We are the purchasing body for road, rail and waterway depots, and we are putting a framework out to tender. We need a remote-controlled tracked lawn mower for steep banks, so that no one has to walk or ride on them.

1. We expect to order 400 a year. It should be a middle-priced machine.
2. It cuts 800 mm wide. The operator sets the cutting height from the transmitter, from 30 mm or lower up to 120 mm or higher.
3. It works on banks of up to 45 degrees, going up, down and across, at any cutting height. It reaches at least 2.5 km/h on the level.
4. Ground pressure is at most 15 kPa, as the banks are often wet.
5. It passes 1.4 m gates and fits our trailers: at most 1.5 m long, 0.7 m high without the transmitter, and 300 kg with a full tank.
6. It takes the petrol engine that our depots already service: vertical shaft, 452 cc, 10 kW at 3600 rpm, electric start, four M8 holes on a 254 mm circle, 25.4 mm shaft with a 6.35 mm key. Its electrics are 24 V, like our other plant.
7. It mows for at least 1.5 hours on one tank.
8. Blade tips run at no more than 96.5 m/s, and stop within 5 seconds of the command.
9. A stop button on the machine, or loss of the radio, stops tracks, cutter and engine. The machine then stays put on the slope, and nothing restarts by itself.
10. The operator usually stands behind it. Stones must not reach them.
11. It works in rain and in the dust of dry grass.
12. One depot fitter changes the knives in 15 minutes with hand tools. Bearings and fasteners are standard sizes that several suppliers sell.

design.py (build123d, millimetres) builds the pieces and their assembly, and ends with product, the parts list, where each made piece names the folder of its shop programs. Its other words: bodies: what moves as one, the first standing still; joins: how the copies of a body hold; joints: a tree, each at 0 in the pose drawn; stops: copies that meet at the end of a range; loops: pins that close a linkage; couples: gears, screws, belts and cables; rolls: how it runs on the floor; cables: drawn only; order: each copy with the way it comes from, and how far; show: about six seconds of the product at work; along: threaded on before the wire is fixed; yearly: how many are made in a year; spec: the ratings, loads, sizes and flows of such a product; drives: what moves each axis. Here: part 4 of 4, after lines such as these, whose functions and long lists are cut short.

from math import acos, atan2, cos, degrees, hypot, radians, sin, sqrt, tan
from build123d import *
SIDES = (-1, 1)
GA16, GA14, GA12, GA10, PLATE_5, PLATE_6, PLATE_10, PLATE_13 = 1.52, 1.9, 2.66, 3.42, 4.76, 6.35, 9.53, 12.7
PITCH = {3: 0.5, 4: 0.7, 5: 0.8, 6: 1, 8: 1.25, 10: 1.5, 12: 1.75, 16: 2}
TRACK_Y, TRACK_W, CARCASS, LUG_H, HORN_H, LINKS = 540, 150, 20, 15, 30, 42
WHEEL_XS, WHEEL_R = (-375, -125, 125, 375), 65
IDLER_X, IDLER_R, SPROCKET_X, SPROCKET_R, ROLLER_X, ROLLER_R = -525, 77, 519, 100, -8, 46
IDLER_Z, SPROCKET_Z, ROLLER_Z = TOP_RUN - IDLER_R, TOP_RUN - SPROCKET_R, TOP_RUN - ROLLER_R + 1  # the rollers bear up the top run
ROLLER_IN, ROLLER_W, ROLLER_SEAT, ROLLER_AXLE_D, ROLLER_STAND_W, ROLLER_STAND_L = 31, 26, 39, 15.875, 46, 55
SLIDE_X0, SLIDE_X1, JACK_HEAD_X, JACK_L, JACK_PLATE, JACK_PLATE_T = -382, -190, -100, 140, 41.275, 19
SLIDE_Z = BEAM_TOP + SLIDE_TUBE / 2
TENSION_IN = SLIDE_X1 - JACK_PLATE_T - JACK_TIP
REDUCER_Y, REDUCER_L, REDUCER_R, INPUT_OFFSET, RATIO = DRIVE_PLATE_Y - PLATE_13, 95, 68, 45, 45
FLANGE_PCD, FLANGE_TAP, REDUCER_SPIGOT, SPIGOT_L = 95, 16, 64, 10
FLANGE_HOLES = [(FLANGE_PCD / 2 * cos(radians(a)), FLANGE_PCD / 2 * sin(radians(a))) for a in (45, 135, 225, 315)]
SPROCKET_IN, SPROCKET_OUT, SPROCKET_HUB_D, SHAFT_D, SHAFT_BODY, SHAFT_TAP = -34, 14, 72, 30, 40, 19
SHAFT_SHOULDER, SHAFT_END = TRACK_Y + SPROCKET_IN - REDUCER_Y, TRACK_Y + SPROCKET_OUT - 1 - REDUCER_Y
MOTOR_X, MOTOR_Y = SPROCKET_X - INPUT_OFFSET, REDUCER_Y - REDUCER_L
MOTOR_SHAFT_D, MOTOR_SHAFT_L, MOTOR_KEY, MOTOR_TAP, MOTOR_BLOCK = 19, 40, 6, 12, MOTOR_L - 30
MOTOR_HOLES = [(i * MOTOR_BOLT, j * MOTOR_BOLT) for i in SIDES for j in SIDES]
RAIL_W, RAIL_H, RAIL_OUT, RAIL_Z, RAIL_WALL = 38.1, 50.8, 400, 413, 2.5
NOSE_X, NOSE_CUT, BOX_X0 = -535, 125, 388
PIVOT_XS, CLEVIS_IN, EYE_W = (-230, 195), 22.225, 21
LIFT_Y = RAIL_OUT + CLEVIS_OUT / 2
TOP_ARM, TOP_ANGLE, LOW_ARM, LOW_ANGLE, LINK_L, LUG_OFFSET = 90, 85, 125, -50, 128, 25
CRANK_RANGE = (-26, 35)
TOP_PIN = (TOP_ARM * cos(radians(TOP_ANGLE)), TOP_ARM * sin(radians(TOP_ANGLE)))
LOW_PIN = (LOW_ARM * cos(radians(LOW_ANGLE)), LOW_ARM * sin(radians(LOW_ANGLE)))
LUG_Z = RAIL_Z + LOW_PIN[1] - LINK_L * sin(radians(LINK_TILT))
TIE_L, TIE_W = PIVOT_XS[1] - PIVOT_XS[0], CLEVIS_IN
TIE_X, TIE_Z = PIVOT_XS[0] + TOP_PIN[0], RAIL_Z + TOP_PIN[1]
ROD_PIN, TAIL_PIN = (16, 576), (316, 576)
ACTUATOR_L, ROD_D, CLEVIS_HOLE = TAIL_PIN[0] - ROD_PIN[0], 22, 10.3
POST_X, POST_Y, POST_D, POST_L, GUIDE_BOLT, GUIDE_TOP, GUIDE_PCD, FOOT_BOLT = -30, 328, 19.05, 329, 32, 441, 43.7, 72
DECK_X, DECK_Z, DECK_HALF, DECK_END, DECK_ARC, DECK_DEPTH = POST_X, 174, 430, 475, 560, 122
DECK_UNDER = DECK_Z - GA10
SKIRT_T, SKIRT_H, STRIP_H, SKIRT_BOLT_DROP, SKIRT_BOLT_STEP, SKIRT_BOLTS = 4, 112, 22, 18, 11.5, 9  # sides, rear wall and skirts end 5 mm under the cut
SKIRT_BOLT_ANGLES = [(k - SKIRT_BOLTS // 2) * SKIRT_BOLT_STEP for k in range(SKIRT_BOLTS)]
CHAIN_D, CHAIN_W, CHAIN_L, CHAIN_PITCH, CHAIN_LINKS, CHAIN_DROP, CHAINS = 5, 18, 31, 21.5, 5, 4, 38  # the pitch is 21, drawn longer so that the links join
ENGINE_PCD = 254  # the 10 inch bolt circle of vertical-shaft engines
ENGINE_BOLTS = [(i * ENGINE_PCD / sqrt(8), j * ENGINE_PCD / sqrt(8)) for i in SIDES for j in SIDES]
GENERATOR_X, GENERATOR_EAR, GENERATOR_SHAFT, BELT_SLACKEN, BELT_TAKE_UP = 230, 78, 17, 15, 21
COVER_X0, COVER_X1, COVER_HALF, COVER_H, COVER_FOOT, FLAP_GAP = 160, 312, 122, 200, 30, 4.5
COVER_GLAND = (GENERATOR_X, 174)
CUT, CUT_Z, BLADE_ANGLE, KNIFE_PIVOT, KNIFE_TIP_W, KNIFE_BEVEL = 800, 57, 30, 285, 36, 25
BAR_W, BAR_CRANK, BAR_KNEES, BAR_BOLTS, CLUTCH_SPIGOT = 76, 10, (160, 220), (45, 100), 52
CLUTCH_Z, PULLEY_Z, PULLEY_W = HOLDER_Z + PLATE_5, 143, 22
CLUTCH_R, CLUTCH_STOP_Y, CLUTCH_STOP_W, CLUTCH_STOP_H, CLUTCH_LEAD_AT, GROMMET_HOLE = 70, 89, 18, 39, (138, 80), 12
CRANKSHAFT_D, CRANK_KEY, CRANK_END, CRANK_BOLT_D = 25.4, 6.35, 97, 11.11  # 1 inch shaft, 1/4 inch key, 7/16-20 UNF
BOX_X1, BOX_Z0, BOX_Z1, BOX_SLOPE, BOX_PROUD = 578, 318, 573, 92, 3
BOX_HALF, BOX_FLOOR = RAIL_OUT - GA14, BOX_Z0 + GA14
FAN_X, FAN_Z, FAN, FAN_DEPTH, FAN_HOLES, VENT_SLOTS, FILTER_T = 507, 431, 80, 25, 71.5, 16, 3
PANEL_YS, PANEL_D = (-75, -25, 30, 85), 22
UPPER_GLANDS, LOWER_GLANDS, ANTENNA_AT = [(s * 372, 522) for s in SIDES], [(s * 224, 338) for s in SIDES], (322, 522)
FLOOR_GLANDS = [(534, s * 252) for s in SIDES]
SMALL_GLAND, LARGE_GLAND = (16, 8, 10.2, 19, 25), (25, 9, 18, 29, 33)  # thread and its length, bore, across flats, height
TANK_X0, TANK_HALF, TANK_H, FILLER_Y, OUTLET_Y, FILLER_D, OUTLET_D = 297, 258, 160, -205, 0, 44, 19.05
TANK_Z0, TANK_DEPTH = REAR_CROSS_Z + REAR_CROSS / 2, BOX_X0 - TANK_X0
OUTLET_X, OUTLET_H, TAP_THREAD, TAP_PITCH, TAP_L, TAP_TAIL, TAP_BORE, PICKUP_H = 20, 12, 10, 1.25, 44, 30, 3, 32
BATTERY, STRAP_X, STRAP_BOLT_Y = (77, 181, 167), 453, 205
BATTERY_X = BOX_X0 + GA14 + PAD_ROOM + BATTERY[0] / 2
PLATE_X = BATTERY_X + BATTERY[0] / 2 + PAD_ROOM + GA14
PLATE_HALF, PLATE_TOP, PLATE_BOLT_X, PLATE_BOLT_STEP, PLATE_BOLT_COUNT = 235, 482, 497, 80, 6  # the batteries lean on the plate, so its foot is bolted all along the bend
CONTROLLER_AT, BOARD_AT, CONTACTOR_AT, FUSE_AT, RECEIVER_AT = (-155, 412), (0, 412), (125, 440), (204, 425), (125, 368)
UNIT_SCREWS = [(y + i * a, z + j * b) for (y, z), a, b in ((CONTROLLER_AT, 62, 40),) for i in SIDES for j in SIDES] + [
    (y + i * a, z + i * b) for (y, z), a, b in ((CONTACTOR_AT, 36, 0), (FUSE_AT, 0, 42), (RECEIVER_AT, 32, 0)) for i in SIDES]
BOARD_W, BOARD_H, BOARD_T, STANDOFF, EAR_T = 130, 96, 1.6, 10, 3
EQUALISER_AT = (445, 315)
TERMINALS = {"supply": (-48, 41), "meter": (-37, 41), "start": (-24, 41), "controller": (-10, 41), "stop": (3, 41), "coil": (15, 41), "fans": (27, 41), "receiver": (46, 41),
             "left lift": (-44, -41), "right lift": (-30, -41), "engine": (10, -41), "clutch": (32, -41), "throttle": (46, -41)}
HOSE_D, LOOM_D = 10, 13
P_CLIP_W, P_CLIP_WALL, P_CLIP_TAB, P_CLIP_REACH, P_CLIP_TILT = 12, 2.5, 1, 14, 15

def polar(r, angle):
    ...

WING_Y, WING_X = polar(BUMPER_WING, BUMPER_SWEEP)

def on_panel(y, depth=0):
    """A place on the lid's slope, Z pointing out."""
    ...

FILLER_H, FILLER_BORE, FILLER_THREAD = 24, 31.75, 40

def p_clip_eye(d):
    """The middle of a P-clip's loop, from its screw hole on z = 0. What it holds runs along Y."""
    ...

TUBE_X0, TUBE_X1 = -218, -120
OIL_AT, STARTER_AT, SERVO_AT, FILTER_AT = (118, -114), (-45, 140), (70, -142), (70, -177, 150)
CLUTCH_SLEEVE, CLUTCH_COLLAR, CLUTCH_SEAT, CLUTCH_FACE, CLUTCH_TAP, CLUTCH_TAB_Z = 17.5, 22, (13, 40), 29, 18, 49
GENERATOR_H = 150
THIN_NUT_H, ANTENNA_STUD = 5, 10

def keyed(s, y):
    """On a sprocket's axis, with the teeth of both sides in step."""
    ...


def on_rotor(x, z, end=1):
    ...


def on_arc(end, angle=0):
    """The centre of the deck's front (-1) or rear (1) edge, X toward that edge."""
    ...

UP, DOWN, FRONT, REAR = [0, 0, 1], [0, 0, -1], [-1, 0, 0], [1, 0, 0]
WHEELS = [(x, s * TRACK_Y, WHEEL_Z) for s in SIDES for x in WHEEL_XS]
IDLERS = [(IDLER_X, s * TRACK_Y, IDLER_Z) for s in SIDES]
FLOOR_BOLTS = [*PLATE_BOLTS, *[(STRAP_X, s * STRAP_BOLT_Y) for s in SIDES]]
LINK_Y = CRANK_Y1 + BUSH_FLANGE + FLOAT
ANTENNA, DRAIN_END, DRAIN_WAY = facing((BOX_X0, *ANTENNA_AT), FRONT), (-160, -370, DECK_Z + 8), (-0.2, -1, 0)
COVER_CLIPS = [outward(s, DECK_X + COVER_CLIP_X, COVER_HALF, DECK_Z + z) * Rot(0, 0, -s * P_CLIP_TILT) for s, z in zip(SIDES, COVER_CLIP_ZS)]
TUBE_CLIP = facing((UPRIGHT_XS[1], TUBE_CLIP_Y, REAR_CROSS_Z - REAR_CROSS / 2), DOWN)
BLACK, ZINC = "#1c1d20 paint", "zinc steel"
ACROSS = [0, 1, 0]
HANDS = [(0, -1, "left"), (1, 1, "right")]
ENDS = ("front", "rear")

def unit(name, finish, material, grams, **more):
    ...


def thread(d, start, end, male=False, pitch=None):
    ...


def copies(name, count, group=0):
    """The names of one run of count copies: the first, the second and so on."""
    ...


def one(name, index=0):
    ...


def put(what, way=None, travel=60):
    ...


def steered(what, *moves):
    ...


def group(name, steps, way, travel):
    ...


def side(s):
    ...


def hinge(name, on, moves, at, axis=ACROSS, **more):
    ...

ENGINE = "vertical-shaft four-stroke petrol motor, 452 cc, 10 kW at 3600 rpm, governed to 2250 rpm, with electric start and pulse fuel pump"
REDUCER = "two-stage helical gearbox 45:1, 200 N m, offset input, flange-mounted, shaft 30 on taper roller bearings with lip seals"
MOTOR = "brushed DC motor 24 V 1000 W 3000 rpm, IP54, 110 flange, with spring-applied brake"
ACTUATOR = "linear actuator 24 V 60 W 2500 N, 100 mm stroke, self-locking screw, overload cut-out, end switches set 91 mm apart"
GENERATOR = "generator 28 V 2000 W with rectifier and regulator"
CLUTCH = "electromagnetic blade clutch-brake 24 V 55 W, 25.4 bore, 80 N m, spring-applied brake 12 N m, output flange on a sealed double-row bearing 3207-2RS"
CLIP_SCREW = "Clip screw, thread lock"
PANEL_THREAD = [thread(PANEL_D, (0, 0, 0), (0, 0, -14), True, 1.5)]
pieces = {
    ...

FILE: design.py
    "Guide bushing": unit("flanged linear ball bushing, 3/4 inch, sealed, self-aligning by 0.5 degrees", "steel", "steel", 180),
    "Track": unit(f"rubber track belt 150 x 65 x {LINKS}, steel cords and drive bars", "#34363b rubber", "rubber", 13000),
    "Belt": unit("cogged V-belt AX 29", "black rubber", "rubber", 90),
    "Reducer housing": unit(REDUCER, BLACK, "aluminium", 3630, threads=[
        *[thread(8, (x, y, 0), (x, y, -FLANGE_TAP)) for x, y in FLANGE_HOLES],
        *[thread(8, (x - INPUT_OFFSET, y, -REDUCER_L), (x - INPUT_OFFSET, y, MOTOR_TAP - REDUCER_L)) for x, y in MOTOR_HOLES]]),
    "Reducer output": unit(REDUCER, "steel", "steel", 1780, threads=[thread(8, (0, 0, SHAFT_END), (0, 0, SHAFT_END - SHAFT_TAP))]),
    "Reducer input": unit(REDUCER, "steel", "steel", 190),
    "Motor stator": unit(MOTOR, BLACK, "steel", 4300),
    "Motor rotor": unit(MOTOR, "steel", "steel", 2200),
    "Actuator head": unit(ACTUATOR, "#26272a plastic", "aluminium", 1200),
    "Actuator tube": unit(ACTUATOR, "aluminium", "aluminium", 300),
    "Actuator rod": unit(ACTUATOR, "aluminium", "stainless steel", 300),
    "Engine block": unit(ENGINE, "aluminium", "aluminium", 17500, threads=[thread(8, (x, y, 0), (x, y, 24)) for x, y in ENGINE_BOLTS]),
    "Engine shroud": unit(ENGINE, "#3c3e44 plastic", "PP", 1500),
    "Air filter": unit(ENGINE, "#3c3e44 plastic", "PP", 600),
    "Muffler": unit(ENGINE, BLACK, "steel", 2200),
    "Oil cap": unit(ENGINE, "#f2c21b plastic", "PA6", 40),
    "Fuel filter": unit(ENGINE, "white plastic", "PA6", 20),
    "Starter": unit(ENGINE, BLACK, "steel", 1700),
    "Crankshaft": unit(ENGINE, "steel", "steel", 8500, threads=[thread(CRANK_BOLT_D, (0, 0, CRANK_END - DECK_Z), (0, 0, CRANK_END - DECK_Z + 34), pitch=1.27)]),
    "Generator stator": unit(GENERATOR, "aluminium", "aluminium", 3600),
    "Generator rotor": unit(GENERATOR, "steel", "steel", 2400, threads=[thread(8, (0, 0, PULLEY_Z + 1 - DECK_Z), (0, 0, PULLEY_Z + 18 - DECK_Z))]),
    "Clutch hub": unit(CLUTCH, "steel", "steel", 1200),
    "Clutch field": unit(CLUTCH, ZINC, "steel", 1600),
    "Clutch drum": unit(CLUTCH, ZINC, "steel", 1900, threads=[thread(10, (s * BAR_BOLTS[0], 0, 0), (s * BAR_BOLTS[0], 0, CLUTCH_TAP)) for s in SIDES]),
    "Fuel tap": unit("fuel tap M10 x 1.25 with sealing washer, and hose tails with clips inside and outside", ZINC, "zinc", 60, threads=[thread(TAP_THREAD, (0, 0, 0), (0, 0, -10), True, TAP_PITCH)]),
    "Drain cap": unit("oil drain hose cap with its clip", "black plastic", "PA6", 5),
    "Fuel pickup": unit("weighted fuel pickup with strainer, for a 4 mm hose", "brass", "brass", 60),
    "Fuel cap": unit("fuel cap M40 x 2 with gasket, and a pressure and vacuum valve that lets air in at 1 kPa and vapour out at 5 kPa", "black plastic", "PA6", 40, threads=[thread(FILLER_THREAD, (0, 0, -12), (0, 0, 0), pitch=2)]),
    "Battery": unit("sealed lead-acid battery 12 V 20 Ah", "#2a2b2e plastic", "ABS", 6000),
    "Drive controller": unit("twin H-bridge motor controller 24 V 2 x 100 A with fan, brake outputs, current limit and temperature sensing", "black plastic", "aluminium", 900),
    "Contactor": unit("contactor 24 V 200 A", "black plastic", "PA6", 400),
    "Fuse block": unit("fuse block 32 V with four fuses: 125 A, 100 A, 20 A and 10 A", "#b5281e plastic", "PA6", 220),
    "Receiver": unit("2.4 GHz radio receiver 5 V, 10 channels, fail-safe", "black plastic", "ABS", 20),
    "Equaliser": unit("battery equaliser 2 x 12 V, 5 A", "black plastic", "ABS", 230),
    "Fan filter": unit("dust filter for an 80 mm fan, nylon mesh in a frame", "black plastic", "PA6", 8),
    "Fan": unit("fan 80 x 25, 24 V 2 W", "black plastic", "PBT", 80),
    "Voltmeter": unit("panel voltmeter 22 mm, 6 to 60 V", "black plastic", "PC", 25, threads=PANEL_THREAD),
    "Start button": unit("push button 22 mm, 24 V 10 A, two normally open contacts", "green plastic", "PC", 40, threads=PANEL_THREAD),
    "Stop button": unit("latching emergency stop button 22 mm, 24 V 10 A, normally closed", "red plastic", "PC", 60, threads=PANEL_THREAD),
    "Main switch": unit("rotary switch 22 mm, 24 V 20 A", "black plastic", "PC", 50, threads=PANEL_THREAD),
    "Antenna": unit("2.4 GHz puck antenna, 22 mm stud, with its lead", "black plastic", "ABS", 30, threads=[thread(PANEL_D, (0, 0, 0), (0, 0, -ANTENNA_STUD), True, 1.5)]),
    "Transmitter": unit("2.4 GHz hand transmitter, 10 channels, with its own cells", "white plastic", "ABS", 450),
}

bodies = {"frame": copies("Side rail", 2)}
joints, loops, couples, stops, drives, joins = [], [], [], [], [], []
frame_steps, gear_steps, drive_steps, crank_steps, link_steps, lift_steps = [], [], [], [], [], []


def weld(a, *others):
    joins.extend([a, b, "weld"] for b in others)


def press(a, *others):
    joins.extend([a, b, "press"] for b in others)


def bearing_pair(n, hub_copy, axle_copy):
    """Presses the two bearings of wheel n into its hub, and gives the steps that fit them and their spacers round its axle."""
    inner, outer = copies("Wheel bearing inner", 2, n), copies("Wheel bearing outer", 2, n)
    press(hub_copy, *outer)
    return [put([inner[0], outer[0]], side(-1), 30), put(axle_copy, side(1), 140), put([inner[1], outer[1]], side(1), 30),
            *[put(spacer, side(s), 10) for spacer, s in zip(copies("Bearing spacer", 2, n), SIDES)]]


def axle_bolts(n):
    return [put(one(name, 2 * n + e), side(s), 30) for e, s in enumerate(SIDES) for name in ("Axle washer", "Axle bolt")]


STROKE = tuple(hypot(ACTUATOR_L + TOP_PIN[0] - x, z - TOP_PIN[1]) - ACTUATOR_L for x, z in (polar(TOP_ARM, TOP_ANGLE + a) for a in CRANK_RANGE))
LIFT = tuple(RAIL_Z + z - sqrt(LINK_L**2 - (x - LUG_OFFSET) ** 2) - LUG_Z for x, z in (polar(LOW_ARM, LOW_ANGLE + a) for a in CRANK_RANGE))

bodies["deck"] = [*map(one, ("Deck", "Deck wall", "Rear wall", "Front rib", "Rear rib", "Clutch stop", "Clutch field", "Grommet")), *copies("Deck rib", 4),
                  *copies("Deck lug", 4), *copies("Skirt", 2), *copies("Skirt strip", 2), *copies("Stone chain", CHAINS),
                  *copies("Skirt bolt", 2 * SKIRT_BOLTS), *copies("Skirt nut", 2 * SKIRT_BOLTS), *copies("Post foot", 2), *copies("Post socket", 2), *copies("Guide post", 2),
                  *copies("Post bolt", 2), *copies("Foot bolt", 4), *copies("Foot washer", 4), *copies("Foot nut", 4),
                  *map(one, ("Engine block", "Engine shroud", "Air filter", "Muffler", "Oil cap", "Fuel filter", "Starter", "Drain cap", "Generator stator", "Belt", "Generator cover", "Belt guard")),
                  *copies("Deck washer", 4), *copies("Engine bolt", 4), *copies("Generator bolt", 2), *copies("Generator washer", 2), *copies("Generator nut", 2),
                  *copies("Guard nut", 6), *copies("Cover bolt", 4), *copies("Guard bolt", 2), "Loom gland-3", "Loom gland nut-3",
                  "Hose clip-1", "Loom clip-1", *copies(CLIP_SCREW, 2), *copies("Cover nut", 2)]
# The radio engages the clutch. Switched off, its 12 N m brake stops the cutter's 0.19 kg m2 from 2250 rpm in 3.7 s.
bodies["rotor"] = [*map(one, ("Crankshaft", "Crankshaft key", "Engine pulley", "Clutch hub", "Clutch drum", "Crankshaft washer", "Crankshaft bolt", "Blade holder", "Blade bar")),
                   *copies("Blade washer", 4), *copies("Blade bolt", 4), *copies("Blade nut", 2), *copies("Knife bush", 2), *copies("Knife bolt", 2), *copies("Knife nut", 2)]
bodies["generator"] = [*map(one, ("Generator rotor", "Generator key", "Generator pulley", "Pulley bolt")), "End washer-3"]
# The deck and the cranks have no stops of their own: the actuators' end switches end their ranges, 1 mm or 1 degree short of those given
joints += [{"name": "deck", "type": "slide", "on": "frame", "moves": "deck", "at": [POST_X, -POST_Y, GUIDE_TOP], "axis": UP, "range": [LIFT[0] - 1, LIFT[1] + 1]},
           hinge("blade", "deck", "rotor", (DECK_X, 0, DECK_Z + 30), DOWN), hinge("generator", "deck", "generator", (DECK_X + GENERATOR_X, 0, DECK_Z + 15), DOWN)]
couples.append({"follows": "generator", "drive": "blade", "between": ["Generator pulley-1", "Engine pulley-1"], "belt": "Belt-1"})
drives.append({"joint": "blade", "by": ["Engine block-1", "Crankshaft-1"], "rated": 28, "peak": 30, "speed": 2250 * 6, "brake": True})
for k, end in enumerate(SIDES):
    bodies[f"knife {k + 1}"] = [one("Knife", k)]
    joints.append(hinge(f"knife {k + 1}", "rotor", f"knife {k + 1}", on_rotor(KNIFE_PIVOT, CUT_Z + PLATE_5 / 2, end).position, UP))

for k, s, hand in HANDS:
    rail, beam, track, head = one("Side rail", k), one("Track beam", k), one("Track", k), one("Actuator head", k)
    mine = lambda *names: [one(n, k) for n in names]
    uprights, roller_cheeks, stand_cheeks, tie_cheeks, fork_halves = (copies(n, 2, k) for n in ("Upright", "Roller cheek", "Actuator cheek", "Tie cheek", "Fork half"))
    inner_cheek, outer_cheek = stand_cheeks[::s]
    sleeves = copies("Pivot sleeve", 2, k) + copies("Bolt sleeve", 2, k)

    # The frame is MIG welded in a jig
    weld(one("Nose tube", k), rail, "Front cross tube-1")
    weld(rail, *uprights, inner_cheek, "Box tray-1", *sleeves)
    weld(beam, *uprights, *roller_cheeks, *mine("Drive plate", "Slide tube"))
    weld(uprights[1], "Rear cross tube-1", one("Drive strut", k))
    for a, b in (("Drive strut", "Drive plate"), ("Post foot", "Post socket"), ("Slide tube", "Jack plate"), ("Fork stem", "Stem pad"), ("Bumper stub", "Bumper foot")):
        weld(*mine(a, b))
    for name, pair in (("Roller axle", roller_cheeks), ("Actuator web", stand_cheeks), ("Actuator rib", stand_cheeks), ("Tie bar", tie_cheeks), ("Fork stem", fork_halves)):
        weld(one(name, k), *pair)
    weld(*fork_halves)
    weld(one("Box side", k), "Box tray-1", one("Lid ledge", k))
    joins.append([*mine("Lid gasket", "Lid ledge"), "glue"])
    weld("Bumper bar-1", one("Bumper stub", k))
    press("Bumper bar-1", one("Tube plug", k))
    frame_steps += [put(one("Nose tube", k), UP), put(rail, UP), put(sleeves, side(s), 45), put(uprights, DOWN),
                    *group(f"{hand} beam", [put(beam), put(one("Slide tube", k), UP), put(one("Jack plate", k), REAR), put(roller_cheeks, UP),
                                            put(one("Roller axle", k), UP), put(one("Drive plate", k), UP)], side(s), 80),
                    put(one("Drive strut", k), UP, 55), *[put(c, side(s)) for c in (inner_cheek, *mine("Actuator web", "Actuator rib"), outer_cheek)]]

    # Track drive
    sprocket, motor = f"{hand} sprocket", f"{hand} motor"
    bodies[sprocket] = mine("Sprocket", "Reducer output", "Drive key", "End washer", "End screw")
    bodies[motor] = mine("Motor rotor", "Reducer input")
    joints += [hinge(sprocket, "frame", sprocket, (SPROCKET_X, s * (REDUCER_Y - 8), SPROCKET_Z), side(-1)), hinge(motor, "frame", motor, (MOTOR_X, s * (MOTOR_Y - 10), SPROCKET_Z), side(-1))]
    couples.append({"follows": motor, "drive": sprocket, "ratio": RATIO, "between": mine("Reducer input", "Reducer output"), "unit": True})
    # 3.18 N m x 45 x 0.9 at 52 A; 45 degrees with a full tank takes 107 N m, and the controller limits the current to 68 A
    drives.append({"joint": sprocket, "by": mine("Motor stator", "Motor rotor"), "rated": 129, "peak": 168, "speed": 3000 * 6 / RATIO, "brake": True})
    drive_steps += [*group(motor, [put(mine("Reducer housing", "Reducer output", "Reducer input")), put(mine("Motor stator", "Motor rotor"), side(-s), 45),
                                   put(copies("Motor screw", 4, k), side(-s), 30)], side(-s), 80),
                    put(copies("Reducer bolt", 4, k), side(s), 30), put(one("Drive key", k), keyed(s, 0).x_axis.direction, 10),
                    put(one("Sprocket", k), side(s), 100), put(one("End washer", k), side(s), 10), put(one("End screw", k), side(s), 30)]

    # Road wheels, carrier rollers and the idler on its tensioner
    for i, x in enumerate(WHEEL_XS):
        n, name = len(WHEEL_XS) * k + i, f"{hand} wheel {i + 1}"
        hub, dishes = one("Wheel hub", n), copies("Wheel dish", 2, n)
        bodies[name] = [hub, *dishes, *copies("Wheel bearing outer", 2, n)]
        joints.append(hinge(name, "frame", name, WHEELS[n], side(-1)))
        couples.append({"follows": name, "drive": sprocket, "between": [dishes[0], one("Sprocket", k)], "belt": track})
        weld(hub, *dishes)
        gear_steps += [*group(name, [put(hub), *[put(d, side(e), 40) for d, e in zip(dishes, SIDES)], *bearing_pair(n, hub, one("Wheel axle", n))], DOWN, 130), *axle_bolts(n)]
    for e, way in enumerate(SIDES):
        n, name = 2 * k + e, f"{hand} roller {e + 1}"
        bodies[name] = [one("Carrier roller", n), one("Roller bearing outer", n), one("Roller circlip", n)]
        joints.append(hinge(name, "frame", name, (ROLLER_X, s * TRACK_Y + way * (ROLLER_SEAT + 5), ROLLER_Z), side(-1)))
        couples.append({"follows": name, "drive": sprocket, "between": [one("Carrier roller", n), one("Sprocket", k)], "belt": track})
        press(*bodies[name][:2])
        joins.append([one("Carrier roller", n), one("Roller circlip", n), "snap"])
        gear_steps += [*group(name, [put(one("Carrier roller", n)), put([one("Roller bearing inner", n), one("Roller bearing outer", n)], side(-way), 20),
                                     put(one("Roller circlip", n), side(-way), 10)], side(way), 30),
                       put(one("Roller washer", n), side(way), 10), put(one("Roller screw", n), side(way), 20)]
    n, idler, slide, jack = len(WHEELS) + k, f"{hand} idler", f"{hand} tensioner", f"{hand} jack"
    bodies[slide] = [*fork_halves, *mine("Fork stem", "Stem pad", "Idler axle"), *[c for name in ("Wheel bearing inner", "Bearing spacer", "Axle washer", "Axle bolt") for c in copies(name, 2, n)]]
    bodies[idler] = [one("Idler", k), *copies("Wheel bearing outer", 2, n)]
    bodies[jack] = mine("Jack bolt")
    # Bolt and stem also go 60 mm forward, as a track wears longer. A new, taut track ends the travel at 0, and its pull keeps the stem on the bolt
    turns = TENSION_IN * 360 / PITCH[16]  # beyond this the bolt only backs away from the stem
    joints += [{"name": slide, "type": "slide", "on": "frame", "moves": slide, "at": [SLIDE_X0 + 60, s * TRACK_Y, SLIDE_Z], "axis": REAR, "range": [0, TENSION_IN],
                "after": {jack: turns}, "holds_by": mine("Stem pad", "Jack bolt")},
               {"name": jack, "type": "screw", "on": "frame", "moves": jack, "at": [SLIDE_X1, s * TRACK_Y, SLIDE_Z], "axis": REAR, "pitch": PITCH[16],
                "range": [0, turns], "holds_by": mine("Jack nut", "Jack bolt")},
               hinge(idler, slide, idler, IDLERS[k], side(-1))]
    stops.append({"joint": slide, "at": TENSION_IN, "between": mine("Stem pad", "Jack plate")})
    couples.append({"follows": idler, "drive": sprocket, "between": mine("Idler", "Sprocket"), "belt": track})
    gear_steps += [*group(slide, [put(one("Fork stem", k)), put(one("Stem pad", k), REAR), *[put(half, FRONT) for half in fork_halves],
                                  *group(idler, [put(one("Idler", k)), *bearing_pair(n, *mine("Idler", "Idler axle"))], FRONT, 120), *axle_bolts(n)], FRONT, 170),
                   put(one("Jack nut", k), REAR, 20), steered(one("Jack bolt", k), [66, 0, 0], [0, 0, 120])]

    # Lift
    tie, barrel, rod = f"{hand} tie bar", f"{hand} actuator", f"{hand} lift"
    bodies[tie] = [one("Tie bar", k), *tie_cheeks, *copies("Tie pin", 2, k), *copies("Tie spacer", 4, k), *copies("Tie clip", 2, k), *[one(name, 2 * k) for name in ("Clevis shim", "Clevis bolt", "Clevis washer", "Clevis nut")]]
    bodies[barrel], bodies[rod] = [head, one("Actuator tube", k)], mine("Actuator rod")
    for i, x in enumerate(PIVOT_XS):
        n, crank, link = 2 * k + i, f"{hand} {ENDS[i]} crank", f"{hand} {ENDS[i]} link"
        pin = lambda m: [one(name, 2 * n + m) for name in ("Link bush", "Link washer", "Link bolt", "Link nut")]
        bodies[crank], bodies[link] = [one("Bell crank", n), *pin(0)], [one("Deck link", n)]
        bodies["deck"] += pin(1)
        joints += [hinge(crank, "frame", crank, (x, s * LIFT_Y, RAIL_Z), side(-1), range=[CRANK_RANGE[0] - 1, CRANK_RANGE[1] + 1]),
                   hinge(link, crank, link, (x + LOW_PIN[0], s * (LINK_Y + PLATE_6 / 2), RAIL_Z + LOW_PIN[1]), side(-1))]
        loops.append({"between": [link, "deck"], "at": [x + LUG_OFFSET, s * (LINK_Y + PLATE_6 / 2), LUG_Z], "axis": ACROSS})
        press(one("Tie bar", k), one("Tie pin", n))
        joins.append([one("Tie pin", n), one("Tie clip", n), "clamp"])
        outer_washer, inner_washer = copies("Pivot washer", 2, n)
        (upper_bush, *upper), (lower_bush, *lower) = pin(0), pin(1)
        crank_steps += [put(c, side(s), 90) for c in (one("Pivot bush", n), one("Bell crank", n), outer_washer, one("Pivot bolt", n))]
        crank_steps += [put(c, side(-s), 30) for c in (inner_washer, one("Pivot nut", n))]
        # The links are bolted to the deck on the bench, where nothing stands before their lower bolts
        link_steps += [*[put(c, side(s), 32) for c in (lower_bush, one("Deck link", n), *lower[:2])], put(lower[2], side(-s), 20), put(upper_bush, side(-s), 15)]
        lift_steps += [put(upper[0], side(s), 15), put(upper[1], side(s), 32), steered(upper[2], [0, -70 * s, 0], [0, 0, 400])]
    joints += [hinge(tie, f"{hand} front crank", tie, (TIE_X, s * LIFT_Y, TIE_Z), side(-1)),
               hinge(barrel, "frame", barrel, (TAIL_PIN[0], s * LIFT_Y, TAIL_PIN[1]), side(-1)),
               {"name": rod, "type": "slide", "on": barrel, "moves": rod, "at": [TAIL_PIN[0] + TUBE_X0 + 20, s * LIFT_Y, TAIL_PIN[1]], "axis": FRONT, "range": list(STROKE)}]
    loops += [{"between": [tie, f"{hand} rear crank"], "at": [TIE_X + TIE_L, s * LIFT_Y, TIE_Z], "axis": ACROSS},
              {"between": [rod, tie], "at": [ROD_PIN[0], s * LIFT_Y, ROD_PIN[1]], "axis": ACROSS}]
    drives.append({"joint": rod, "by": mine("Actuator tube", "Actuator rod"), "rated": 2500, "peak": 3000, "speed": 8, "brake": True})
    lift_steps += [*group(tie, [put(one("Tie bar", k)), put(tie_cheeks, UP)], UP, 40),
                   put(copies("Tie spacer", 2, 2 * k), FRONT, 25), put(copies("Tie spacer", 2, 2 * k + 1), REAR, 25), put(copies("Tie pin", 2, k), side(s), 30),
                   put(one("Tie clip", 2 * k), REAR, 20), put(one("Tie clip", 2 * k + 1), FRONT, 20), put([head, *mine("Actuator tube", "Actuator rod")], UP),
                   put(copies("Clevis shim", 2, k), side(s), 10), put(copies("Clevis bolt", 2, k), side(s), 50),
                   put(copies("Clevis washer", 2, k), side(-s), 16), put(copies("Clevis nut", 2, k), side(-s), 16),
                   *group(f"{hand} guide", [put(one("Guide bracket", k)), put(one("Guide bushing", k), UP), put(copies("Guide screw", 4, k), UP, 20),
                                            put(copies("Bushing nut", 4, k), DOWN, 40)], UP, 130),
                   put(copies("Guide washer", 2, k), side(s), 10), put(copies("Guide bolt", 2, k), side(s), 60),
                   *[steered(c, [0, -16 * s, 0], [40 * i, 0, 0], [0, 0, 250]) for c, i in zip(copies("Guide nut", 2, k), SIDES)]]

weld("Front cross tube-1", *copies("Bolt sleeve", 4, 1))
weld("Bumper hoop-1", "Bumper bar-1", "Bumper plate-1")
weld("Bumper bar-1", "Bumper plate-1")
weld("Deck-1", "Deck wall-1", "Rear wall-1", "Front rib-1", "Rear rib-1", "Clutch stop-1", *copies("Deck rib", 4), *copies("Deck lug", 4))
weld("Front rib-1", *copies("Deck rib", 4))
weld("Skirt strip-1", *copies("Stone chain", CHAINS))
weld("Rear rib-1", "Rear wall-1", *copies("Deck rib", 4))
weld("Tank back-1", "Tank front-1", "Tank outlet-1", *copies("Tank end", 2))  # TIG, then leak tested
weld("Tank front-1", "Filler neck-1", *copies("Tank end", 2))
press("Box tray-1", *copies("Tank nut", 4), *copies("Lid nut", 6), *copies("Equaliser nut", 2))
floor_nuts = copies("Floor nut", len(FLOOR_BOLTS))
plate_nuts, strap_nuts = floor_nuts[:PLATE_BOLT_COUNT], floor_nuts[PLATE_BOLT_COUNT:]
press("Battery strap-1", *strap_nuts)
press("Belt guard-1", *copies("Guard nut", 6))
press("Generator cover-1", *copies("Cover nut", 2))
press("Electronics plate-1", *copies("Unit nut", len(UNIT_SCREWS)), *copies("Standoff", 4), *plate_nuts)
joins.append(["Transmitter-1", "Box lid-1", "rests"])  # laid there while the mower stands
joins += [["Fuel pickup-1", "Tank back-1", "rests"], ["Grommet-1", "Deck-1", "snap"]]
joins += [[pad, one(name), "glue"] for k, name in enumerate(("Box tray", "Electronics plate", "Battery strap", "Battery strap")) for pad in copies("Battery pad", 2, k)]

SLOPE = [1, 0, 1]
deck_steps = [put("Deck-1"), put(["Deck wall-1", "Rear wall-1", "Clutch stop-1"], DOWN, 130), put(["Front rib-1", "Rear rib-1"], DOWN, 130), put(copies("Deck rib", 4), DOWN, 130),
              put(copies("Deck lug", 4), UP), put("Grommet-1", UP, 10), *link_steps]
for k, end in enumerate(SIDES):
    deck_steps += [put(one("Skirt", k), [end, 0, 0]),
                   *(group("chains", [put("Skirt strip-1"), put(copies("Stone chain", CHAINS), FRONT, 20)], FRONT, 60) if k == 0 else [put("Skirt strip-2", REAR)]),
                   *[put(c, on_arc(end, a).x_axis.direction * way, 22) for name, way in (("Skirt bolt", 1), ("Skirt nut", -1)) for c, a in zip(copies(name, SKIRT_BOLTS, k), SKIRT_BOLT_ANGLES)],
                   *group(f"post {k + 1}", [put(one("Post foot", k)), put(one("Post socket", k), UP), put(one("Guide post", k), UP), put(one("Post bolt", k), DOWN)], UP, 30)]
deck_steps += [
    put(copies("Foot bolt", 4), DOWN), put(copies("Foot washer", 4), UP), put(copies("Foot nut", 4), UP),
    put([*map(one, ("Engine block", "Engine shroud", "Air filter", "Muffler", "Oil cap", "Fuel filter", "Starter", "Crankshaft"))], UP, 120), put(["Generator stator-1", "Generator rotor-1"], UP),
    put(copies("Deck washer", 4), DOWN), put(copies("Engine bolt", 4) + copies("Generator bolt", 2), DOWN),
    put(copies("Generator washer", 2), UP), put(copies("Generator nut", 2), UP),  # the belt is tensioned from above: the bolts' square necks slide in the deck's slots
    put(["Crankshaft key-1", "Generator key-1"], REAR, 8),
    put(["Engine pulley-1", "Generator pulley-1"], DOWN, 130), put("End washer-3", DOWN), put("Pulley bolt-1", DOWN), put("Drain cap-1", UP),
    {"put": ["Belt-1"], "in_place": "wound"},  # endless: laid over the pulleys with the generator slid forward
    put(["Clutch hub-1", "Clutch drum-1", "Clutch field-1"], DOWN, 130), put("Crankshaft washer-1", DOWN), put("Crankshaft bolt-1", DOWN),
    *group("guard", [put("Belt guard-1"), put(copies("Guard nut", 6), DOWN, 10)], DOWN, 130),
    *group("cover", [put("Generator cover-1"), *[put(one("Cover nut", k), side(-s), 10) for k, s, _ in HANDS],
                     put("Loom gland-3", side(-1), 15), put("Loom gland nut-3", side(1), 15)], UP, 210), put(copies("Cover bolt", 4) + copies("Guard bolt", 2), UP, 20),
    *group("rotor", [put("Blade bar-1"), put("Blade holder-1", UP), put(copies("Blade washer", 2, 1), DOWN), put(copies("Blade bolt", 2, 1), DOWN), put(copies("Blade nut", 2), UP),
                     *[put(copies(name, 2), DOWN) for name in ("Knife", "Knife bush", "Knife bolt")], put(copies("Knife nut", 2), UP)], DOWN, 80),  # balanced before it goes on
    put(copies("Blade washer", 2), DOWN), put(copies("Blade bolt", 2), DOWN)]

order = [
    put("Front cross tube-1"), put(copies("Bolt sleeve", 4, 1), FRONT, 45), *frame_steps, put("Rear cross tube-1", DOWN, 40),
    *group("box", [put("Box tray-1"), put(copies("Tank nut", 4) + copies("Lid nut", 2), REAR, 10), put(copies("Lid nut", 6)[2:], FRONT, 10),
                   put(copies("Equaliser nut", 2), DOWN, 10), put(copies("Lid ledge", 2), UP, 30), *[put(one("Box side", k), side(s)) for k, s, _ in HANDS]], REAR, 60),
    put(copies("Loom gland", 5)[3:], DOWN, 15), put(copies("Loom gland nut", 5)[3:], UP, 15), put("Equaliser-1", UP, 270), put(copies("Equaliser screw", 2), UP, 20),
    steered(copies("Loom gland nut", 2), [-2, 0, 0], [0, 0, -60]), put(copies("Loom gland", 2), REAR, 15),
    *group("bumper", [put("Bumper bar-1"), put("Bumper plate-1", UP), put("Bumper hoop-1", UP, 160), put(copies("Bumper stub", 2), REAR), put(copies("Bumper foot", 2), REAR),
                      *[put(one("Tube plug", k), [WING_X, s * WING_Y, 0], 20) for k, s, _ in HANDS]], FRONT, 60),
    put(copies("Bumper bolt", 4), REAR), put(copies("Bumper nut", 4), FRONT, 16),
    put(copies("Lead gland", 2) + ["Antenna-1"], FRONT, 15), put("Panel nut-5", REAR, 15),
    *[steered(one("Lead gland nut", k), [15, 0, 0], [0, -20 * s, 0], [0, 0, 100]) for k, s, _ in HANDS],
    *gear_steps,
    *group("tank", [put("Tank back-1"), put("Tank outlet-1", DOWN), put(copies("Tank end", 2), UP), put("Tank front-1", UP, 170), put("Filler neck-1", UP),
                    put("Fuel tap-1", DOWN), put("Fuel pickup-1", UP, 200), put("Fuel cap-1", UP)], FRONT, 60),
    put(copies("Tank bolt", 4), FRONT, 20), put("Hose clip-2", DOWN, 20), put(one(CLIP_SCREW, 2), DOWN, 20),
    *[step for k, s, _ in HANDS for step in (*[steered(one(name, k), [0, -30 * s, 0], [0, 0, 200]) for name in ("Fan filter", "Fan")],
                                               put(copies("Fan screw", 4, k), side(s), 40), put(copies("Fan nut", 4, k), side(-s), 14))],
    put(copies("Battery pad", 2), UP, 270), put("Battery-1", UP, 270), put("Battery-2", UP, 270),
    *group("strap", [put("Battery strap-1"), put(strap_nuts, UP, 10), put(copies("Battery pad", 2, 2), DOWN), put(copies("Battery pad", 2, 3), DOWN, 170)], UP, 270),
    *group("electronics", [put("Electronics plate-1"), put(copies("Unit nut", len(UNIT_SCREWS)) + copies("Standoff", 4), FRONT, 15),
                           put(plate_nuts, UP, 10), put(copies("Battery pad", 2, 1), FRONT),
                           put([*map(one, ("Drive controller", "Contactor", "Fuse block", "Receiver", "Main board"))], REAR),
                           put(copies("Unit screw", len(UNIT_SCREWS)) + copies("Board screw", 4), REAR, 20)], UP, 270),
    put(copies("Floor bolt", len(FLOOR_BOLTS)), DOWN, 30), *drive_steps, put(copies("Lid gasket", 2), SLOPE, 20),
    *group("lid", [put("Box lid-1"), put([*map(one, ("Voltmeter", "Start button", "Stop button", "Main switch"))], SLOPE), put(copies("Panel nut", 4), [-1, 0, -1], 45)], UP, 270),
    put(copies("Lid screw", 2), FRONT, 15), put(copies("Lid screw", 6)[2:], REAR, 15),
    *crank_steps, *group("deck", deck_steps, DOWN, 520), *lift_steps,
    *[put(c, side(s), 20) for (k, s, _), name in zip(HANDS, ("Hose clip-1", "Loom clip-1")) for c in (name, one(CLIP_SCREW, k))],  # at tape marks that set the loops' lengths
    # A track is endless. It goes on with the tensioner let back and the idler out of its fork; the idler is laid in the loop and bolted in again
    {"put": copies("Track", 2), "in_place": "wound"},
    put("Transmitter-1", UP),
]

def lead(d, finish, *stations):
    """A cable through (x, y, z), each with its body first if that isn't the frame, and its direction last if it isn't that of its neighbours."""
    rows = [s if isinstance(s[0], str) else ("frame", *s) for s in stations]
    points = [Vector(*r[1:4]) for r in rows]
    ways = [Vector(r[4]) if len(r) > 4 else (points[min(k + 1, len(rows) - 1)] - p).normalized() + (p - points[max(k - 1, 0)]).normalized() for k, (r, p) in enumerate(zip(rows, points))]
    return {"d": d, "finish": finish, "through": [[r[0], list(p), list(w.normalized())] for r, p, w in zip(rows, points, ways)]}


def terminal(name, way=FRONT):
    return PLATE_X - GA14 + STANDOFF + BOARD_T, BOARD_AT[0] + TERMINALS[name][0], BOARD_AT[1] + TERMINALS[name][1], way


def behind_panel(k, way, offset=0):
    return *on_panel(PANEL_YS[k] + offset, 42).position, way


RED, DARK, INWARD = "red rubber", "black rubber", [-1, 0, -1]
POLE_X, POLE_Z, POLE_Y = BATTERY_X - 20, BOX_FLOOR + BATTERY[2] + 8, BATTERY[1] / 2 + 72
STUD_X, STUD_Z, STUD_IN, STUD_OUT = PLATE_X + 59, CONTACTOR_AT[1] + 8, CONTACTOR_AT[0] + 14, CONTACTOR_AT[0] - 14
BLOCK_X, BLOCK_YS = PLATE_X + 24, [CONTROLLER_AT[0] + 28 * s for s in SIDES]
LOOM_X, (LOOM_Y, LOOM_Z) = BOX_X0 + 66, LOWER_GLANDS[1]
GENERATOR_AT, GENERATOR_LEAD_Z = DECK_X + GENERATOR_X, DECK_Z + COVER_GLAND[1]
ACTUATOR_LEADS = {-1: (TAIL_PIN[0] - 112, -LIFT_Y, TAIL_PIN[1] - 20, DOWN), 1: (TAIL_PIN[0] - 112, LIFT_Y - 15, TAIL_PIN[1] - 28, [1, -1, -1])}
FUSE_X, FUSE_TOP, FUSE_YS = PLATE_X + 16, FUSE_AT[1] + 34, [FUSE_AT[0] + 18 * k for k in (-1, 0, 1)]


def into_box(y, z=LOOM_Z):
    """The stations of a cable that comes from the deck, under the rear cross tube and through a gland."""
    return (BOX_X0 - 8, y, z, REAR), (BOX_X0 + 37, y, z, REAR)


def through_clip(body, place, d):
    """The stations at both faces of a P-clip."""
    eye = place * p_clip_eye(d)
    return [(body, *(eye * Pos(0, e * P_CLIP_W / 2)).position, eye.y_axis.direction) for e in SIDES]


def left_loom(inboard, drop=0):
    """One lead of the loop that hangs free from the generator cover's gland to the box's, and stays slack over the whole lift."""
    return (*[("deck", GENERATOR_AT + inboard, y - COVER_HALF, GENERATOR_LEAD_Z - drop, side(-1)) for y in (10, -LARGE_GLAND[4])],
            ("deck", 144 + 1.5 * inboard, -236, 304 - drop, [0, -2, -1]), (330 - inboard, inboard - 265, 330 - drop, [1, 7, 3]), *into_box(inboard - LOOM_Y, LOOM_Z - drop))


def right_loom(outboard, drop=0):
    """One lead of the loop that hangs free from the clip on the generator cover to the box's gland, and stays slack over the whole lift."""
    return (*through_clip("deck", COVER_CLIPS[1] * Pos(-drop, 0, outboard), LOOM_D), ("deck", 144 - outboard / 2 - drop, 135 + outboard, 298 - drop, [1, 1, -12]),
            (345 + drop / 2, 229 + outboard, 321 - drop, [3, -1, 3]), *into_box(LOOM_Y + outboard, LOOM_Z - drop))


def hose_loop():
    """The fuel hose hangs slack from its clip under the rear cross tube to its clip on the generator cover, so the lift pulls at neither tap nor filter."""
    return *through_clip("frame", TUBE_CLIP, HOSE_D), (340, -164, 318, [0, -3, -5]), *through_clip("deck", COVER_CLIPS[0], HOSE_D)


def to_motor(k):
    """Down through the gland in the box's floor, to the motor's terminal box."""
    x, y = FLOOR_GLANDS[k]
    return (x, y, BOX_FLOOR + 22, DOWN), (x, y, BOX_Z0 - LARGE_GLAND[4], DOWN), (x - 4, SIDES[k] * (MOTOR_Y - MOTOR_BLOCK + 6), SPROCKET_Z + 22, DOWN)


def service_loop(k, name, lane, offset=0):
    """From panel unit k round the box's left end to the board: slack enough to lift the lid off and reach the plug."""
    y, z = PANEL_YS[k] + offset, 488 + 5 * lane
    return (behind_panel(k, INWARD, offset), (504, y - 22, 481), (544, y - 52, min(z - 12, 486)), (548 - 4 * lane, -170, z), (548 - 4 * lane, -290, z), (548, -335, 465),
            (540 + 5 * lane, -280, 428), (540 + 5 * lane, -110, 428), (522, TERMINALS[name][0] - 8, 446), terminal(name))


# Supply rails
#   24 V 20 Ah: two batteries in series, charged at 28 V 71 A by the generator; 16 mm2 leads. Both live poles go straight to the fuse block.
#   Drive rail, 24 V, 52 A a side and 68 A for seconds: 125 A fuse > contactor > drive controller > each motor and its brake (0.8 A) in one sleeve.
#   Control rail, 24 V 9 A: 20 A fuse > main switch > main board, where it divides.
#     Lift, 15 A fuse: a 16 A relay that the stop drops > two 16 A relays that reverse both actuators (2 x 3 A, end switches and overload cut-outs inside).
#     The rest, 5 A fuse: the blade clutch (2.3 A), the coils, both fans, of which one blows in and one out, and the voltmeter.
#   5 V 0.4 A: the main board's regulator > processor, receiver and throttle servo. The processor's pulses go to the drive controller and the servo.
#   12 V, from the tap between the batteries: 100 A fuse > starter, 80 A for seconds, and 10 A fuse > the board's relay > starter solenoid;
#     back through the engine's earth strap and the generator's negative lead. The equaliser, behind the 20 A and 10 A fuses, gives the lower battery back what a start takes.
#   Stop: the button feeds a relay that holds itself, and that only the start button pulls in. Through it go the contactor's coil, all other coils and the clutch.
#     When the button is pressed or the radio fails, it drops: both drives are cut and their brakes close, the blade is braked, lift and starter are cut and the
#     ignition is earthed. Releasing the button starts nothing. The processor reads the held rail, and after a start waits for centred sticks and the blade's switch at off.
cables = [
    lead(8, RED, (POLE_X, 151 - POLE_Y, POLE_Z - 4, side(1)), (POLE_X, POLE_Y - 151, POLE_Z - 4, side(1))),  # between the batteries
    lead(8, RED, (POLE_X, POLE_Y, POLE_Z, UP), (456, 174, 532, REAR), (FUSE_X, FUSE_YS[0], 490, DOWN), (FUSE_X, FUSE_YS[0], FUSE_TOP, DOWN)),  # battery to fuses
    lead(8, RED, (POLE_X, POLE_Y - 144, POLE_Z, UP), (410, 70, 535, side(1)), (415, 170, 550), (462, 203, 545), (FUSE_X, FUSE_YS[1], 490, DOWN), (FUSE_X, FUSE_YS[1], FUSE_TOP, DOWN)),  # tap to fuses
    lead(8, RED, (PLATE_X + 30, FUSE_YS[0] + 10, 402, REAR), (STUD_X + 3, 184, 434), (STUD_X, STUD_IN + 5, STUD_Z, side(-1))),  # fuse to contactor
    lead(8, RED, (STUD_X, STUD_OUT - 5, STUD_Z, side(-1)), (562, 0, 452), (554, -92, 468), (BLOCK_X, BLOCK_YS[1], 479, FRONT)),  # contactor to controller
    lead(8, DARK, (POLE_X, -POLE_Y, POLE_Z, UP), (452, -172, 532, REAR), (PLATE_X + 15, BLOCK_YS[0], 492, DOWN), (PLATE_X + 15, BLOCK_YS[0], 483, DOWN)),  # controller to battery
    lead(14, DARK, (BLOCK_X, BLOCK_YS[0], 344, REAR), (534, BLOCK_YS[0], 344, REAR), (562, -198, 372), (548, -236, 392), *to_motor(0)),
    lead(14, DARK, (BLOCK_X, BLOCK_YS[1], 344, REAR), (556, -80, 344, side(1)), (554, 150, 350), (545, 210, 392), *to_motor(1)),
    *[lead(8, colour, ("deck", GENERATOR_AT + 4.2 * e, -30, DECK_Z + GENERATOR_H + 14, UP), ("deck", GENERATOR_AT + 4.2 * e, -56, 362, side(-1)),
           *left_loom(4.2 * e), (LOOM_X, -LOOM_Y + 4.2 * e, LOOM_Z + 30, UP), (LOOM_X - 30, -LOOM_Y + 4.2 * e, 450), *rest)  # generator
      for e, colour, rest in ((-1, DARK, [(POLE_X, -POLE_Y - 7, POLE_Z - 3, side(1))]),
                              (1, RED, [(430, -176, 540, side(1)), (446, 70, 540, side(1)), (508, STUD_IN, 508), (STUD_X, STUD_IN, STUD_Z + 5, DOWN)]))],
    lead(8, DARK, ("deck", DECK_X + 106, -30, DECK_Z + 172, REAR), ("deck", GENERATOR_AT - 22, -30, DECK_Z + GENERATOR_H + 8, REAR)),  # engine's earth strap
    lead(8, RED, ("deck", DECK_X + STARTER_AT[0] + 34, STARTER_AT[1], 300, REAR), ("deck", 89, 135, 376, REAR), *right_loom(-2.5),
         (LOOM_X, LOOM_Y - 3, LOOM_Z + 30, UP), (430, LOOM_Y - 3, 470, UP), (462, FUSE_YS[2], 510, REAR), (FUSE_X, FUSE_YS[2], FUSE_TOP, DOWN)),  # starter
    lead(5, DARK, ("deck", DECK_X + STARTER_AT[0] + 34, STARTER_AT[1], 320, REAR), ("deck", 89, 143, 377, REAR), *right_loom(4),
         (LOOM_X, LOOM_Y + 4, LOOM_Z + 30, UP), (440, LOOM_Y + 8, 470, UP), (482, 236, 506), (530, 240, 460), (528, 190, 374), (528, 60, 376), terminal("engine")),  # solenoid and ignition
    lead(4, DARK, ("deck", DECK_X + 61, 35, CLUTCH_Z + CLUTCH_TAB_Z, REAR), ("deck", DECK_X + 115, CLUTCH_LEAD_AT[1] - 8, CLUTCH_Z + CLUTCH_TAB_Z + 4),
         *[("deck", DECK_X + CLUTCH_LEAD_AT[0], CLUTCH_LEAD_AT[1], z, UP) for z in (DECK_UNDER - 6, DECK_Z + 6)], ("deck", 84, 133, 335, UP), ("deck", 107, 134, 358, REAR),
         *right_loom(2.3, 3.8), (482, 246, 338), (518, 226, 350), (524, 170, 342), (522, 60, 356), terminal("clutch")),  # blade clutch
    *[lead(3, colour, (EQUALISER_AT[0] + x, EQUALISER_AT[1] - 20, BOX_FLOOR + 27, UP), *way) for x, colour, way in (
        (20, RED, [(490, 280, 420), (526, 246, 446), (PLATE_X + 30, FUSE_YS[2], 448, FRONT)]),
        (0, RED, [(486, 272, 396), (524, 244, 408), (PLATE_X + 30, FUSE_YS[2], 412, FRONT)]),
        (-20, DARK, [(412, 280, 480), (398, 200, 520, side(-1)), (398, -130, 520, side(-1)), (POLE_X - 4, -POLE_Y, POLE_Z, DOWN)]))],  # equaliser: plus, tap, minus
    lead(3, RED, (PLATE_X + 30, FUSE_YS[2], 402, REAR), (532, 195, 386), (526, 60, 384), terminal("engine")),  # fuse to the solenoid's relay
    lead(3, DARK, ("deck", DECK_X + SERVO_AT[0] + 21, SERVO_AT[1], DECK_Z + 120, REAR), ("deck", 114, -120, 306, [1, 3, 1]), ("deck", 170, -78, 338, REAR), *left_loom(0, 6.5),
         (482, -246, 340), (520, -226, 350), (545, -165, 328), (570, -100, 366), (545, 30, 366), terminal("throttle")),  # throttle servo
    *[lead(5, DARK, (f"{hand} actuator", *ACTUATOR_LEADS[s]), (240, s * 390, 520), (290, s * 378, 512), (BOX_X0 - 30, s * 372, 522, REAR),
           (BOX_X0 + 25, s * 372, 522, REAR), (470, s * 345, 515), (535, s * 312, 480), (562, s * 260, 440), (562, s * 120, 385), (530, TERMINALS[f"{hand} lift"][0] + s * 14, 372), terminal(f"{hand} lift")) for _, s, hand in HANDS],
    *[lead(3, DARK, (FAN_X + 38, s * (BOX_HALF - FILTER_T - FAN_DEPTH), FAN_Z + 18, side(-s)), (564, s * 300, 462), (564, s * 150, 470), (535, TERMINALS["fans"][0] + s * 16, 466), terminal("fans")) for s in SIDES],
    lead(4, RED, (PLATE_X + 30, FUSE_YS[1], 448, REAR), (545, 250, 456), (545, 335, 478), (532, 280, 505), (530, 170, 500), (506, 116, 484), behind_panel(3, SLOPE, 5)),  # fuse to main switch, with slack
    lead(4, RED, *service_loop(3, "supply", 4, -5)),
    *[lead(4, DARK, *service_loop(k, name, k + 1)) for k, name in enumerate(("meter", "start", "stop"))],
    lead(4, DARK, terminal("supply", REAR), (530, -75, 466), (540, -150, 478), (BLOCK_X, BLOCK_YS[0] + 8, 479, FRONT)),  # board to the negative terminal
    lead(3, DARK, terminal("coil", REAR), (515, 50, 462), (PLATE_X + 26, CONTACTOR_AT[0] - 28, 455, side(1))),  # the contactor's coil
    lead(3, DARK, terminal("controller", REAR), (520, -35, 436), (518, CONTROLLER_AT[0] + 54, 420, side(-1))),
    lead(3, DARK, terminal("receiver", REAR), (521, 66, 425), (518, 100, 385), (PLATE_X + 15, RECEIVER_AT[0] - 12, RECEIVER_AT[1], FRONT)),
    lead(3, DARK, (BOX_X0 + ANTENNA_STUD, *ANTENNA_AT, REAR), (412, 290, 522, side(-1)), (445, 246, 505), (505, 246, 440), (520, 226, 376), (516, 170, 366), (PLATE_X + 15, RECEIVER_AT[0] + 12, RECEIVER_AT[1], FRONT)),  # antenna
    lead(7, DARK, (TANK_X0 + OUTLET_X, OUTLET_Y, TANK_Z0 - OUTLET_H + TAP_TAIL, UP), (330, -30, 480), (340, -130, 498),
         (TANK_X0 + TANK_DEPTH / 2, FILLER_Y, TANK_Z0 + GA16 + PICKUP_H, DOWN)),  # a limp hose that lets the pickup reach both ends of the tank, and out through the filler
    lead(HOSE_D, DARK, (TANK_X0 + OUTLET_X, OUTLET_Y, TANK_Z0 - OUTLET_H - TAP_L, DOWN), (320, -11, 302, [1, -3, -3]), (328, -37, 291, [1, -3, 0]), (339, -74, 314, [1, -3, 6]),
         *hose_loop(), ("deck", 114, -151, 324, [-2, -3, 1]),
         ("deck", DECK_X + FILTER_AT[0] + 30, FILTER_AT[1], DECK_Z + FILTER_AT[2], FRONT)),  # fuel hose; its clips at the filter and the carburettor are left out
    lead(HOSE_D, DARK, ("deck", DECK_X + FILTER_AT[0] - 30, FILTER_AT[1], DECK_Z + FILTER_AT[2], FRONT), ("deck", -110, -172, 305), ("deck", DECK_X - 192, -142, 290, FRONT)),

    lead(14, DARK, ("deck", DECK_X - 57, -124, DECK_Z + 14, side(-1)), ("deck", -130, -230, DECK_Z + 8), ("deck", *DRAIN_END, DRAIN_WAY)),  # oil drain hose
]

product = {
    "name": "Remote-controlled tracked lawn mower, 800 mm cut",
    "yearly": 400,
    "pieces": pieces,
    "bodies": bodies,
    "joins": joins,
    "joints": joints,
    "stops": stops,
    "loops": loops,
    "couples": couples,
    "drives": drives,
    "rolls": {"along": FRONT, "wheels": [["left wheel 4", "Wheel dish-7"], ["right wheel 4", "Wheel dish-15"]], "driven_by": "left wheel 4"},
    "cables": cables,
    "order": order,
    "show": [
        {"move": {"left lift": STROKE[1], "blade": 720}, "seconds": 1.5},
        {"move": {"left lift": STROKE[0] / 2, "blade": 1440}, "seconds": 1.5},
        {"move": {"left sprocket": 360, "right sprocket": 360, "blade": 2880}, "seconds": 2, "steady": True},
        {"move": {"left sprocket": 0, "right sprocket": 0, "blade": 3960, "left lift": 0}, "seconds": 1.5},
    ],
    # With a full tank it tips back at 47 degrees as it stands here, at 45 with the cut at 120 mm, and at 44 with the deck right up.
    "spec": {"grams": 250000, "volts": 24, "watts": 2200, "mates": [["Deck-1", f"PCD {ENGINE_PCD}"]],
             "flows": [{"of": "petrol", "bar": 0.05, "bore": TAP_BORE, "in": [TANK_X0 + TANK_DEPTH / 2, FILLER_Y, TANK_Z0 + TANK_H + FILLER_H - 4],
                        "out": [TANK_X0 + OUTLET_X, OUTLET_Y, TANK_Z0 - OUTLET_H - TAP_L + 2]}],
             "loads": [{"joint": "left sprocket", "newton_metres": 168}, {"joint": "left lift", "newtons": 2500}]},
}
